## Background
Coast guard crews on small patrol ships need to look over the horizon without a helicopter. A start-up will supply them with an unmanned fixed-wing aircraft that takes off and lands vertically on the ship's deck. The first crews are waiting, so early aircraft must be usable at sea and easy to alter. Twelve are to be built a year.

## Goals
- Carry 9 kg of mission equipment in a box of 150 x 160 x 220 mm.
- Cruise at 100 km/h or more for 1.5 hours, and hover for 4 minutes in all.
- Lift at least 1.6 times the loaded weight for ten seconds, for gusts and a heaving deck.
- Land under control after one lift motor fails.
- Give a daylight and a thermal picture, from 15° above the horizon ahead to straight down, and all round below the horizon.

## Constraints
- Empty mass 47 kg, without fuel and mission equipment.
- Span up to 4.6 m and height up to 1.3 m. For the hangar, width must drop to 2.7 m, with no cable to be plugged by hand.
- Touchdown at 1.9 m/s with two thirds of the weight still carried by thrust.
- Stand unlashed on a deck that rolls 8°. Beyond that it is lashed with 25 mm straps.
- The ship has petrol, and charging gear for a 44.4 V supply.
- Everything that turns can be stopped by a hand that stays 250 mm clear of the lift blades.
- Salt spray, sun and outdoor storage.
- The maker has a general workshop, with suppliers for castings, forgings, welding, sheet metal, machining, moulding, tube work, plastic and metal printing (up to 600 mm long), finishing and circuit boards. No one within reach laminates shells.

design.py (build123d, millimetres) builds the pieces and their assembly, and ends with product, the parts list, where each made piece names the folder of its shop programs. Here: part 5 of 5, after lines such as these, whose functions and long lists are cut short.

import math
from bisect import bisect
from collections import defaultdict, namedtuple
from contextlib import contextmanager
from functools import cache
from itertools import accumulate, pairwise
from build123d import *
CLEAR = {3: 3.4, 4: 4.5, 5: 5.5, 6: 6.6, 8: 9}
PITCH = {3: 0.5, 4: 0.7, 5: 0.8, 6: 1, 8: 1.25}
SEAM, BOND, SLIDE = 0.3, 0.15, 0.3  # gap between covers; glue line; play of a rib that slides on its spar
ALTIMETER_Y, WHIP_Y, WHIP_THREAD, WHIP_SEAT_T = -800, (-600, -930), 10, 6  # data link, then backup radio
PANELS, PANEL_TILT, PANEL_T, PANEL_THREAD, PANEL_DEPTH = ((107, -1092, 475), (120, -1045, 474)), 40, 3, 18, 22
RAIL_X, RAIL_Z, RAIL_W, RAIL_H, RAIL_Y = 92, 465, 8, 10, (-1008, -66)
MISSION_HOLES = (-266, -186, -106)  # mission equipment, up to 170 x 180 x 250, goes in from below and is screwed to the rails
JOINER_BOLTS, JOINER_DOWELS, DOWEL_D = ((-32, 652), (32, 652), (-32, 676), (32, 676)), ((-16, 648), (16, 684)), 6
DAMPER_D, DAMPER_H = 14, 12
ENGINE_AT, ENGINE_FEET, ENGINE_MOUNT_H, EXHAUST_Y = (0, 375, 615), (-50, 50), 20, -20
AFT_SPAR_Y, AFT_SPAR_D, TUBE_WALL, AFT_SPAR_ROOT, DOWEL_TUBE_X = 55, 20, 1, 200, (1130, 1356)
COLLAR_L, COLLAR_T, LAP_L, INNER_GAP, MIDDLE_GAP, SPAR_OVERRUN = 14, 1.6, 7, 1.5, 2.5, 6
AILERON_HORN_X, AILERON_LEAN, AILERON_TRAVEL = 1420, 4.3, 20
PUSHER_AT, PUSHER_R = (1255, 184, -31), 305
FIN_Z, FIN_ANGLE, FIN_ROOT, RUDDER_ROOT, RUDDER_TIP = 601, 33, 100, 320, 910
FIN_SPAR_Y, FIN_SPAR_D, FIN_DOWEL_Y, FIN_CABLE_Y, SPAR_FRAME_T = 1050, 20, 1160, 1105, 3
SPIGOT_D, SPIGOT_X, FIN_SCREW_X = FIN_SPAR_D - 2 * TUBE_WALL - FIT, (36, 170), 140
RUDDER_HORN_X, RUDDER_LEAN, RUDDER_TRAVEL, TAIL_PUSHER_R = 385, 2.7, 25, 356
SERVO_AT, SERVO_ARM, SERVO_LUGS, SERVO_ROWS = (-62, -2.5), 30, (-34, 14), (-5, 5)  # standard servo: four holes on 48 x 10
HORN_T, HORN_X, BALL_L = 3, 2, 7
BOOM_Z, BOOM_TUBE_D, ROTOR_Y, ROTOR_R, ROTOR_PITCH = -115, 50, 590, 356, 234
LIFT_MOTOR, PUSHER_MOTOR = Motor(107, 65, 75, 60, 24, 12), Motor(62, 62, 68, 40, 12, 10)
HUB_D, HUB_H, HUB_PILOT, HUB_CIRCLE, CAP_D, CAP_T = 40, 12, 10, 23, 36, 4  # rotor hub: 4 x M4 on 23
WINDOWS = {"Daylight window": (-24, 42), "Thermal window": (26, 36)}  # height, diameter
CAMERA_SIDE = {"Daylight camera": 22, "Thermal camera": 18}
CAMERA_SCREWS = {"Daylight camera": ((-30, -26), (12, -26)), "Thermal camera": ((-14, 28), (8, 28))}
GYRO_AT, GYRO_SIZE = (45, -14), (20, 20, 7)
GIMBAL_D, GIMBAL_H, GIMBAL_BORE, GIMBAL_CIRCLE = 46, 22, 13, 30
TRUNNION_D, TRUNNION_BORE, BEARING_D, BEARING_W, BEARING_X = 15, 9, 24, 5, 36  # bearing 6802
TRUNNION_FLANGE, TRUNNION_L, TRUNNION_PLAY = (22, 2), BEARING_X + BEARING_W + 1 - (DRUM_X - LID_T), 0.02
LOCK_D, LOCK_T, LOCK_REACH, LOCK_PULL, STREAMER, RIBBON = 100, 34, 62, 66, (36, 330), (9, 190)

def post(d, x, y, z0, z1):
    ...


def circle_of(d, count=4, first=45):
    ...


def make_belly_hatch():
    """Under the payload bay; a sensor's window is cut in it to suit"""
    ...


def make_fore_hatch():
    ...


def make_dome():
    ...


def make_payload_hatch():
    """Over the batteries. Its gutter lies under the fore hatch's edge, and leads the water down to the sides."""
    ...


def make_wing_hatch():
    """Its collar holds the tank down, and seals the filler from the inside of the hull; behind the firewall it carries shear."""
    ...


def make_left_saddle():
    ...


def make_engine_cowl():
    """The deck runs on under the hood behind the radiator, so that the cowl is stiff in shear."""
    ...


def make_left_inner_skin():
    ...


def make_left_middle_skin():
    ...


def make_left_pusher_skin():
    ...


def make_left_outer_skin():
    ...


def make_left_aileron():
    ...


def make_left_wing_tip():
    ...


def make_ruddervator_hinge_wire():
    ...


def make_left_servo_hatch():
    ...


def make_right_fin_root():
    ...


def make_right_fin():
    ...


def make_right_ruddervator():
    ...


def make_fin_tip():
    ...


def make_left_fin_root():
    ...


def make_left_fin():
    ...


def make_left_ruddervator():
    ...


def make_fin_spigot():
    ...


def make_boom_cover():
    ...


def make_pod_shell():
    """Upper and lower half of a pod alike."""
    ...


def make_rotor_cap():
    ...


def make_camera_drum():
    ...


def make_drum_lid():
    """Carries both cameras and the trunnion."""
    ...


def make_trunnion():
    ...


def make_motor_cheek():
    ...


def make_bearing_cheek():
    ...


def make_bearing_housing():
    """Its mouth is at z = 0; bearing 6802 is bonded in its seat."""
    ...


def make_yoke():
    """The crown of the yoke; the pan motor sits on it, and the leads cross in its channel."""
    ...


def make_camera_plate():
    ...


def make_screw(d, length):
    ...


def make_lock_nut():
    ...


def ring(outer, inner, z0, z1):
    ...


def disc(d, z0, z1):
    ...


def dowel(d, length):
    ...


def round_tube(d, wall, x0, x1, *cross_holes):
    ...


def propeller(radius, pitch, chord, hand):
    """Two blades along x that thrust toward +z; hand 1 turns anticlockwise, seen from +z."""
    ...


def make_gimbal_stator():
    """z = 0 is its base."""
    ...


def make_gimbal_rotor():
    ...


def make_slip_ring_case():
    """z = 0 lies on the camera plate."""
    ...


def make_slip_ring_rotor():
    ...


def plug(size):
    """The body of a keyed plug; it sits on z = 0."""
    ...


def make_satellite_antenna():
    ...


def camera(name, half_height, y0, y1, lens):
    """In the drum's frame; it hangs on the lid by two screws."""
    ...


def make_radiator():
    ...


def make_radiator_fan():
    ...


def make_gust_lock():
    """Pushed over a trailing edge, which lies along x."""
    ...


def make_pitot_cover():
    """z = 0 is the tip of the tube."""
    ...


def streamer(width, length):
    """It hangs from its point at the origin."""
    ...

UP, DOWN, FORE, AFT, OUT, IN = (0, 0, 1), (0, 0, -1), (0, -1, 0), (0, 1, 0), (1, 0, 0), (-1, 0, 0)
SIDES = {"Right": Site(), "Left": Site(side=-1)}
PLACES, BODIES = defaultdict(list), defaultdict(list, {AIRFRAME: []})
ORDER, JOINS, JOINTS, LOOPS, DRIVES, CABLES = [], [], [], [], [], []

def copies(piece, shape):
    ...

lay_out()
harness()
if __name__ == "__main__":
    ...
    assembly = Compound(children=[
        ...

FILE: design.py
        *copies("Clamp bolt M5x90", make_screw(5, 90)),  # Clamp bolt M5x90
        *copies("Lock nut M5", make_lock_nut()),  # Lock nut M5
        *copies("Hanger bolt M5x80, thread lock", make_screw(5, 80)),  # Hanger bolt M5x80, thread lock
        *copies("Boom cover", make_boom_cover()),  # Boom cover
        *copies("Pod shell", make_pod_shell()),  # Pod shell
        *copies("Fin spigot", make_fin_spigot()),  # Fin spigot
        *copies("Fin dowel", dowel(DOWEL_D, 40)),  # Fin dowel
        *copies("Fin spar", round_tube(FIN_SPAR_D, TUBE_WALL, FIN_ROOT, RUDDER_TIP + SPAR_OVERRUN, post(CLEAR[4], FIN_SCREW_X, 0, -20, 0))),  # Fin spar
        *copies("Right fin root", make_right_fin_root()),  # Right fin root
        *copies("Right fin", make_right_fin()),  # Right fin
        *copies("Right ruddervator", make_right_ruddervator()),  # Right ruddervator
        *copies("Ruddervator hinge wire", make_ruddervator_hinge_wire()),  # Ruddervator hinge wire
        *copies("Fin tip", make_fin_tip()),  # Fin tip
        *copies("Left saddle", make_left_saddle()),  # Left saddle
        *copies("Left inner skin", make_left_inner_skin()),  # Left inner skin
        *copies("Left middle skin", make_left_middle_skin()),  # Left middle skin
        *copies("Left pusher skin", make_left_pusher_skin()),  # Left pusher skin
        *copies("Left outer skin", make_left_outer_skin()),  # Left outer skin
        *copies("Left aileron", make_left_aileron()),  # Left aileron
        *copies("Left servo hatch", make_left_servo_hatch()),  # Left servo hatch
        *copies("Left wing tip", make_left_wing_tip()),  # Left wing tip
        *copies("Left fin root", make_left_fin_root()),  # Left fin root
        *copies("Left fin", make_left_fin()),  # Left fin
        *copies("Left ruddervator", make_left_ruddervator()),  # Left ruddervator
        *copies("Camera drum", make_camera_drum()),  # Camera drum
        *copies("Daylight window", disc(WINDOWS["Daylight window"][1], 0, 2)),  # Daylight window
        *copies("Thermal window", disc(WINDOWS["Thermal window"][1], 0, 2)),  # Thermal window
        *copies("Gimbal motor stator", make_gimbal_stator()),  # Gimbal motor stator
        *copies("Gimbal motor rotor", make_gimbal_rotor()),  # Gimbal motor rotor
        *copies("Drum lid", make_drum_lid()),  # Drum lid
        *copies("Trunnion", make_trunnion()),  # Trunnion
        *copies("Cable bush", ring(TRUNNION_BORE - BOND, 7, 0, TRUNNION_L)),  # Cable bush
        *copies("Turret gyro", plug(GYRO_SIZE)),  # Turret gyro
        *copies("Daylight camera", camera("Daylight camera", 21, -42, 29, 38)),  # Daylight camera
        *copies("Screw M3x12, thread lock", make_screw(3, 12)),  # Screw M3x12, thread lock
        *copies("Thermal camera", camera("Thermal camera", 18, -22, 16, 32)),  # Thermal camera
        *copies("Screw M3x16, thread lock", make_screw(3, 16)),  # Screw M3x16, thread lock
        *copies("Motor cheek", make_motor_cheek()),  # Motor cheek
        *copies("Bearing cheek", make_bearing_cheek()),  # Bearing cheek
        *copies("Bearing housing", make_bearing_housing()),  # Bearing housing
        *copies("Tilt bearing outer ring", ring(BEARING_D, 18.1, 0, BEARING_W)),  # Tilt bearing outer ring
        *copies("Tilt bearing inner ring", ring(17.9, TRUNNION_D, 0, BEARING_W)),  # Tilt bearing inner ring
        *copies("Yoke", make_yoke()),  # Yoke
        *copies("Camera plate", make_camera_plate()),  # Camera plate
        *copies("Slip ring case", make_slip_ring_case()),  # Slip ring case
        *copies("Slip ring rotor", make_slip_ring_rotor()),  # Slip ring rotor
        *copies("Engine cowl", make_engine_cowl()),  # Engine cowl
        *copies("Radiator", make_radiator()),  # Radiator
        *copies("Radiator fan", make_radiator_fan()),  # Radiator fan
        *copies("Wing hatch", make_wing_hatch()),  # Wing hatch
        *copies("Satellite antenna", make_satellite_antenna()),  # Satellite antenna
        *copies("Belly hatch", make_belly_hatch()),  # Belly hatch
        *copies("Payload hatch", make_payload_hatch()),  # Payload hatch
        *copies("Fore hatch", make_fore_hatch()),  # Fore hatch
        *copies("Dome", make_dome()),  # Dome
        *copies("Lift rotor CW", propeller(ROTOR_R, ROTOR_PITCH, 54, -1)),  # Lift rotor CW
        *copies("Rotor cap", make_rotor_cap()),  # Rotor cap
        *copies("Rotor screw M4x25, thread lock", make_screw(4, 25)),  # Rotor screw M4x25, thread lock
        *copies("Lift rotor CCW", propeller(ROTOR_R, ROTOR_PITCH, 54, 1)),  # Lift rotor CCW
        *copies("Wing propeller CCW", propeller(PUSHER_R, 406, 44, 1)),  # Wing propeller CCW
        *copies("Wing propeller CW", propeller(PUSHER_R, 406, 44, -1)),  # Wing propeller CW
        *copies("Tail propeller", propeller(TAIL_PUSHER_R, 508, 52, 1)),  # Tail propeller
        *copies("Gust lock", make_gust_lock()),  # Gust lock
        *copies("Streamer", streamer(*STREAMER)),  # Streamer
        *copies("Pitot cover", make_pitot_cover()),  # Pitot cover
        *copies("Ribbon", streamer(*RIBBON)),  # Ribbon
    ])

    def made(material, finish, *names):
        return {n: {"folder": n.lower().replace(" ", "_"), "material": material, "finish": finish} for n in names}

    def bought(name, finish, grams, material, threads=()):
        return {"bought": name, "finish": finish, "material": material, "grams": grams, **({"threads": list(threads)} if threads else {})}

    def thread(d, start, end, male=False, pitch=None):
        return {"male": male, "d": d, "pitch": pitch or PITCH[d], "from": list(start), "to": list(end)}

    def tapped(d, points, z0, z1):
        return [thread(d, (x, y, z0), (x, y, z1)) for x, y in points]

    def outrunner(kind, motor, name, grams):
        return {
            f"{kind} motor stator": bought(name, "copper", grams[0], "aluminium 6061-T6", tapped(4, circle_of(motor.circle), 0, 7)),
            f"{kind} motor bell": bought(name, "black paint", grams[1], "aluminium 6061-T6", tapped(4, circle_of(HUB_CIRCLE), motor.boss, motor.boss - 11)),
            f"{kind} motor bearing": bought(name, "stainless steel", 10, "stainless steel 420"),
        }

    def panel_fitting(name, finish, grams):
        return bought(name, finish, grams, "PA6-GF30", [thread(PANEL_THREAD, (0, 0, -2), (0, 0, -PANEL_DEPTH), True, 1)])

    def bobbin(name, grams, d, height, stud):
        return bought(name, "black rubber", grams, "stainless steel 316", [thread(d, (0, 0, 0), (0, 0, -stud), True), thread(d, (0, 0, height), (0, 0, height - 1.8 * d))])

    def electronics(name, grams, finish="dark grey paint"):
        return bought(name, finish, grams, "aluminium 6061-T6")

    def carbon(name, grams, finish="black plastic"):
        return bought(name, finish, grams, "carbon fibre")

    def camera_module(piece, name, grams):
        x = CAMERA_SIDE[piece]
        return {piece: bought(name, "black paint", grams, "aluminium 6061-T6", [thread(3, (x, y, z), (x - 7, y, z)) for y, z in CAMERA_SCREWS[piece]])}

    def standard_screw(piece):
        size = next(word for word in piece.replace(",", "").split() if word[0] == "M" and "x" in word)
        return {"bought": ("ISO7380 " if piece.startswith("Button") else "ISO4762 ") + size, "finish": "stainless steel", "material": "stainless steel 316"}

    WHITE, ALLOY = "white paint", "aluminium 6061-T6"
    HANDED = ("saddle", "inner skin", "middle skin", "pusher skin", "outer skin", "aileron", "wing tip", "servo hatch", "fin root", "fin", "ruddervator")
    ENGINE = "liquid-cooled 70 cc two-stroke twin engine with 3.5 kW 50 V starter-generator, lagged muffler and air filter"
    CONTROLLER = "sealed motor controller 50 V 80 A, 120 A peak, CAN, with keyed supply plug"
    BATTERY = "lithium polymer battery 44.4 V 16 Ah 30C with protection board, thermistor and keyed anti-spark plug 500 A peak"
    SERVO = "sealed brushless servo 7.4 V, 3.5 N m, 300:1 steel gears, position encoder, with 30 mm arm"
    PUSHROD = "pushrod M3 with two ball links, 62 mm"
    GIMBAL = "hollow-shaft gimbal motor 12 V, 0.3 N m, with bearings, driver and magnetic encoder"
    SLIP_RING = "capsule slip ring, 12 ways, 2 A"
    GUST_LOCK, PITOT_CAP = "foam gust lock 100 mm with streamer", "pitot cover with ribbon"
    RADIATOR = "radiator 194 x 175 x 32 with filler cap and sealed fan 140 x 25, 48 V 15 W, filled"
    PICKUP = "fuel pick-up with bung, strainer, level sender and dry-break coupling"
    DISTRIBUTOR = "sealed fuse box 60 V 500 A, four ways of 125 A and one of 80 A, with CAN hub and two keyed plugs"
    ROTORS = [j["name"] for j in JOINTS if j["name"].endswith("rotor")]
    PUSHERS = [j["name"] for j in JOINTS if j["name"].endswith("pusher")]

    # Full thrust of a lift rotor and of a pusher; the mission load at 3.8 g on one rail.
    LOADS = [{"on": "Lift motor stator-1", "newtons": 190, "way": UP}, {"on": "Pusher motor stator-1", "newtons": 90, "way": FORE}, {"on": "Payload rail-1", "newtons": 170, "way": DOWN, "at": [RAIL_X, MISSION_HOLES[1], RAIL_Z]}]

    def turning(lift, push):
        return {**dict.fromkeys(ROTORS, lift * 360), **dict.fromkeys(PUSHERS, push * 360)}

    def steering(roll, pitch):
        return {"right aileron servo": roll, "left aileron servo": -roll, "right ruddervator servo": pitch, "left ruddervator servo": pitch}

    product = {
        "name": "Ship-borne hybrid VTOL fixed-wing unmanned aircraft",
        "yearly": 12,
        "pieces": {
            **made("PA12", WHITE, "Nose", "Fore hull", "Mid hull", "Engine hull", "Tail cone", "Fore hatch", "Payload hatch", "Belly hatch", "Wing hatch", "Engine cowl", "Dome"),
            **made("PA12", WHITE, *(f"{hand} {piece}" for piece in HANDED for hand in SIDES), "Fin tip", "Boom saddle", "Boom cover", "Pod shell"),
            **made("PA12", WHITE, "Camera drum", "Drum lid", "Motor cheek", "Bearing cheek", "Yoke"),
            **made("HDPE", "white plastic", "Fuel tank"),
            **made("acetal (POM)", "white plastic", "Shoe"),
            **made("PA12", WHITE, "Power tray", "Tank surround"),
            **made("PA12", "white plastic", "Junction seat", "Sole"),
            **made("plywood", "plywood", "Nose bulkhead", "Leg bulkhead", "Tail bulkhead"),
            **made(ALLOY, "aluminium", "Firewall", "Main frame", "Payload rail", "Engine bearer", "Wing joiner", "Panel joiner", "Joiner nut plate", "Leg beam", "Tail leg plate", "Avionics tray"),
            **made(ALLOY, "aluminium", "Boom rib", "Boom clamp", "Motor plate", "Fin spigot", "Control horn", "Camera plate", "Trunnion", "Bearing housing"),
            **made(ALLOY, "black anodised aluminium", "Rotor cap"),
            **made("aluminium 7075-T6", WHITE, "Main leg", "Tail leg"),
            **made("aluminium 5052-H32", "aluminium", "Pusher mount", "Battery tray", "Battery strap"),
            **made("stainless steel 316", "stainless steel", "Aileron hinge wire", "Ruddervator hinge wire"),
            **made("copper", "orange paint", "Bus bar"),
            **made("foam", "black foam", "Battery pad", "Tank pad"),
            **made("FR4", "green", "Supply board"),
            "Main spar": carbon("carbon fibre square tube 40 x 40 x 2, glass-faced, 1180 long", 530),
            "Outer spar": carbon("carbon fibre square tube 30 x 30 x 1.5, glass-faced, 756 long", 196),
            "Aft spar": carbon("carbon fibre tube 20 x 1, glass-faced, 1010 long", 93),
            "Dowel tube": carbon("telescoping carbon fibre tube 17.8 x 1, ground for an 18 bore, 226 long", 19),
            "Fin spar": carbon("carbon fibre tube 20 x 1, glass-faced, 816 long", 75),
            "Boom tube": carbon("carbon fibre tube 50 x 1.5, glass-faced, 1332 long", 470),
            "Lift rotor CCW": carbon("carbon propeller 28 x 9.2 inch, CCW", 88),
            "Lift rotor CW": carbon("carbon propeller 28 x 9.2 inch, CW", 88),
            "Wing propeller CCW": carbon("carbon pusher propeller 24 x 16 inch, CCW", 80, WHITE),
            "Wing propeller CW": carbon("carbon pusher propeller 24 x 16 inch, CW", 80, WHITE),
            "Tail propeller": carbon("carbon pusher propeller 28 x 20 inch, CCW", 115, WHITE),
            **outrunner("Lift", LIFT_MOTOR, "brushless outrunner motor 170 rpm/V, 50 V, 4 kW, 4.8 N m, with Hall encoder for parking", (600, 390)),
            **outrunner("Pusher", PUSHER_MOTOR, "brushless outrunner motor 160 rpm/V, 50 V, 2.2 kW, with Hall encoder", (370, 230)),
            "Motor controller": electronics(CONTROLLER, 110, "black paint"),
            "Lift controller": electronics("sealed motor controller 50 V 100 A, 150 A peak, CAN", 125, "black paint"),
            "Controller plug": bought(CONTROLLER, "yellow plastic", 10, "PA6-GF30 V0"),
            "Lead bush": bought("rubber edge bush for a slot 29 x 10", "black rubber", 0.5, "rubber EPDM"),
            "Servo case": bought(SERVO, "black paint", 66, ALLOY),
            "Servo arm": bought(SERVO, "aluminium", 8, ALLOY, tapped(3, [(SERVO_ARM, 0)], HORN_X + HORN_T, 1)),
            "Pushrod": bought(PUSHROD, "black plastic", 5, "stainless steel 316"),
            "Link ball": bought(PUSHROD, "stainless steel", 1, "stainless steel 316"),
            "Gimbal motor stator": bought(GIMBAL, "black paint", 65, ALLOY, tapped(3, circle_of(GIMBAL_CIRCLE), 0, 7)),
            "Gimbal motor rotor": bought(GIMBAL, "black paint", 45, ALLOY, tapped(3, circle_of(GIMBAL_CIRCLE), GIMBAL_H, GIMBAL_H - 6)),
            "Slip ring case": bought(SLIP_RING, "black plastic", 7, "PC"),
            "Slip ring rotor": bought(SLIP_RING, "black plastic", 2, "PC"),
            "Tilt bearing outer ring": {"bought": "BEARING 6802"},
            "Tilt bearing inner ring": {"bought": "BEARING 6802"},
            **camera_module("Daylight camera", "zoom block camera 10x, 12 V", 190),
            **camera_module("Thermal camera", "thermal camera core 640 x 512 with 25 mm lens, 12 V", 110),
            "Daylight window": bought("coated glass window 42 x 2", "black plastic", 7, "glass"),
            "Thermal window": bought("germanium window 36 x 2", "black plastic", 11, "glass"),
            "Turret gyro": electronics("three-axis rate gyro and accelerometer module 5 V", 6),
            "Engine": bought(ENGINE, "aluminium", 2600, "aluminium A356"),
            "Generator": bought(ENGINE, "black paint", 1250, ALLOY),
            "Muffler": bought(ENGINE, "stainless steel", 340, "stainless steel 304"),
            "Muffler lagging": bought(ENGINE, "stainless steel", 90, "stainless steel 304"),
            "Air filter": bought(ENGINE, "red foam", 50, "PP"),
            "Radiator": bought(RADIATOR, "black paint", 720, ALLOY),
            "Radiator fan": bought(RADIATOR, "black plastic", 170, "PBT-GF30"),
            "Engine mount": bobbin("rubber mount 20 x 20, M6", 20, 6, ENGINE_MOUNT_H, 12),
            "Damper": bobbin("rubber mount 14 x 12, M4", 5, 4, DAMPER_H, 6),
            "Filler cap": bought("flush expanding filler cap for a 40 neck, with roll-over vent", "grey plastic", 30, "rubber NBR"),
            "Pickup bung": bought(PICKUP, "black rubber", 4, "rubber NBR"),
            "Fuel pickup": bought(PICKUP, "aluminium", 42, ALLOY),
            "Fuel pump": electronics("fuel pump 12 V with filter and shut-off valve", 125),
            "Generator controller": electronics("generator rectifier and engine controller 50 V 80 A", 340),
            "Battery": bought(BATTERY, "blue plastic", 3830, "PVC"),
            "Battery plug": bought(BATTERY, "yellow plastic", 45, "PA6-GF30 V0"),
            "Fuse block": bought("sealed two-pole fuse block 60 V 1000 A with current sensor, fuses 2 x 450, 100, 30, 15, 10 and 2 x 5 A", "black plastic", 270, "PA6-GF30 V0"),
            "Contactor": bought("sealed contactor 60 V 500 A, 1000 A for 30 s, with precharge, 48 V coil", "black plastic", 430, "PA6-GF30 V0"),
            "Boom junction": bought(DISTRIBUTOR, "red plastic", 155, "PA6-GF30 V0"),
            "Junction plug": bought(DISTRIBUTOR, "yellow plastic", 28, "PA6-GF30 V0"),
            "Wing socket": bought("floating blind-mate socket, 2 x 300 A, 500 A peak, and 8 signals", "yellow plastic", 42, "PA6-GF30 V0"),
            "Wing plug": bought("blind-mate plug, 2 x 300 A, 500 A peak, and 8 signals", "yellow plastic", 40, "PA6-GF30 V0"),
            "Cable lug": bought("right-angle cable lug 6 to 25 mm2, M6", "tin", 10, "copper"),
            "Feed lug": bought("right-angle cable lug 50 mm2, M6", "tin", 18, "copper"),
            "Fused lug": bought("bolt-on fuse 80 A 58 V with right-angle cable lug, M6", "blue plastic", 14, "copper"),
            "Wing fuse": bought("bolt-on fuse 450 A 58 V with right-angle cable lug, M6", "blue plastic", 22, "copper"),
            "Terminal boot": bought("insulating terminal boot for a 14 barrel", "black rubber", 2, "rubber EPDM"),
            "Arming plug": panel_fitting("sealed two-pole arming socket with plug, stop switch of the contactor and the ignition", "red plastic", 20),
            "Ignition switch": panel_fitting("sealed toggle switch 2 A", "black plastic", 18),
            "Master switch": panel_fitting("sealed two-pole master switch 60 V 20 A", "red plastic", 28),
            "Charge socket": panel_fitting("sealed charging socket 60 V 30 A with cap", "black plastic", 22),
            "Payload socket": panel_fitting("sealed socket 60 V 10 A with data pins", "black plastic", 20),
            "Panel nut": bought("panel nut M18 x 1", "black plastic", 1, "PA6-GF30", [thread(PANEL_THREAD, (0, 0, 0), (0, 0, 5), pitch=1)]),
            "Autopilot": electronics("autopilot 5 V with three inertial sensors, barometer, compass and servo outputs", 120, "orange paint"),
            "Data link radio": electronics("data link radio 12 V 10 W", 130),
            "Backup radio": electronics("backup telemetry radio 5 V", 30),
            "Video processor": electronics("video processor and gimbal controller 12 V 10 W", 140),
            "Backup battery": bought("lithium iron phosphate backup pack 6.6 V 1.8 Ah 25 A, with ideal diode, protection board and thermistor", "blue plastic", 110, "PVC"),
            "Air data sensor": electronics("air data sensor 5 V", 15),
            "Radar altimeter": bought("radar altimeter 5 V", "white plastic", 45, "ASA"),
            "Satellite antenna": bought("active GNSS patch antenna with receiver", "white plastic", 22, "ASA"),
            "Whip antenna": bought("data link whip antenna", "black plastic", 25, "ASA", [thread(WHIP_THREAD, (0, 0, 3), (0, 0, 14), True, 0.75)]),
            "Antenna nut": {"bought": "ISO4035 M10x0.75", "finish": "stainless steel", "material": "stainless steel 316"},
            "Pitot tube": bought("pitot-static tube 6 x 130", "stainless steel", 25, "stainless steel 316"),
            "Gust lock": bought(GUST_LOCK, "red foam", 12, "foam"),
            "Streamer": bought(GUST_LOCK, "red plastic", 6, "fabric"),
            "Pitot cover": bought(PITOT_CAP, "red foam", 3, "foam"),
            "Ribbon": bought(PITOT_CAP, "yellow plastic", 1, "fabric"),
            "Cable grommet": bought("fire-resistant sealing grommet for a 34 hole, cables 6, 6, 4, 4", "red rubber", 6, "silicone"),
            "Generator grommet": bought("fire-resistant sealing grommet for a 34 hole, cables 8, 8, 4, 3", "red rubber", 6, "silicone"),
            "Lead grommet": bought("fire-resistant grommet for a 10 hole, cable 3", "red rubber", 1, "silicone"),
            "Fuel line grommet": bought("rubber grommet for a 10 hole", "black rubber", 1, "rubber NBR"),
            "Cable bush": bought("nylon bush 9 x 7 x 15", "white plastic", 0.5, "PA6"),
            "Fin dowel": {"bought": "ISO2338 6x40", "material": "stainless steel 316"},
            "Joiner dowel": {"bought": "ISO2338 6x16", "material": "stainless steel 316"},
            "Insert M3": {"bought": "INSERT M3x6"},
            "Insert M4": {"bought": "INSERT M4x8"},
            "Clinch nut": {"bought": "CLINCH M3", "finish": "stainless steel", "material": "stainless steel 316"},
            "Lock nut M5": {"bought": "ISO7040 M5", "finish": "stainless steel", "material": "stainless steel 316"},
            **{piece: standard_screw(piece) for piece in PLACES if "screw" in piece.lower() or "bolt" in piece},
        },
        "bodies": BODIES,
        "joins": JOINS,
        "joints": JOINTS,
        "loops": LOOPS,
        # Loaded, it hovers at about 4,000 rpm; the lift rotors' top speed is for gusts and a heaving deck, ten seconds at a time. The pushers reach their speeds only in fast flight.
        "drives": DRIVES,
        "tools": [{"on": "Payload rail-1", "at": [RAIL_X, MISSION_HOLES[1], RAIL_Z - RAIL_H], "payload_kg": 9}],
        "balances": True,
        # Main bus 44.4 V (50.4 V full): each battery > keyed plug > 25 mm2 > 450 A fuse; the generator adds 70 A through a 100 A fuse of the same block;
        #   fuse block > contactor > bus bars, 50 mm2. It carries 340 A in a loaded hover, 490 A in transition and 900 A for seconds at full thrust.
        #   Each wing, 25 mm2, 170 A in hover and 450 A for seconds: bars > 450 A fuse > wing connector > boom junction, which has a fuse for each of five branches.
        #   Lift, 10 mm2, 112 A each: junction, 125 A fuses > four controllers. Wing pusher, 6 mm2, 50 A: junction, 80 A fuse > panel connector > plug > controller.
        #   Tail pusher, 6 mm2, 50 A: bars > 80 A fuse > plug > controller. Every controller has plus, minus and a CAN pair; every motor three phases as thick as its supply, and a Hall lead.
        # Fuse block > 15 A fuse > master switch > back to the block's small fuses: 5 A to each supply board, 10 A to the payload socket; the video processor has that socket's data pins.
        #   The charge socket reaches the packs through a 30 A fuse. Each board gives three rails, each through a 5 A fuse and a diode:
        #   12 V, 3 A: left board > data link radio; right board > video processor, which feeds the pan motor and, over the slip ring, the tilt motor, the gyro and both cameras.
        #   7.4 V, 2 x 3 A: the autopilot's servo rail > ruddervator leads, and wing looms > root and panel connectors > aileron servos. The servos draw 5 A at full deflection.
        #     The backup pack, 6.6 V and 25 A, lies on the same rail, through the master switch's second pole: it takes over when stalled servos, 16 A, pull the rail down.
        #   5 V, 2 x 3 A: both inputs of the autopilot (a third draws on the servo rail), and from it both satellite antennas, altimeter, air data sensor, backup radio, current sensor.
        # Each radio has its own whip. The generator controller, on CAN from the autopilot, reads the fuel level, and feeds the pump, the fan and the engine's ignition, throttle and sensors.
        # Stop: the arming plug lies in the coil circuit of the contactor, which cuts all eleven motors from batteries and generator alike; its second pair of contacts, in series with the ignition switch, stops the engine.
        # Thin leads carry their own return; the plugs at their ends are not drawn
        "cables": CABLES,
        "order": ORDER,
        "show": [
            {"move": {j["name"]: j["range"][1] for j in JOINTS if j.get("loose")}, "seconds": 0.4},
            {"move": {**steering(AILERON_TRAVEL, RUDDER_TRAVEL), "camera pan": 50}, "seconds": 0.6},
            {"move": {**steering(-AILERON_TRAVEL, -RUDDER_TRAVEL), "camera pan": -50}, "seconds": 0.9},
            {"move": {**turning(4, 0), **steering(0, 0), "camera pan": 0, "camera tilt": -100}, "seconds": 1.5, "steady": True},
            {"move": {**turning(8, 4), **steering(0, -10), "camera pan": 120, "camera tilt": -45}, "seconds": 1.5, "steady": True},
            {"move": {**turning(9, 9), **steering(12, 0), "camera pan": 0, "camera tilt": 0}, "seconds": 1.8, "steady": True},
        ],
        # With sintered shells it weighs 55.5 kg, and 73 kg with cables, fuel and 9 kg of equipment
        "tolerances": {"together": [["Main frame", "Wing joiner"]]},  # the dowels' holes are finish-reamed through both, bolted up
        "spec": {"grams": 47000, "volts": 44.4, "use": "outdoor", "size": [4100, None, None], "loads": LOADS},
    }
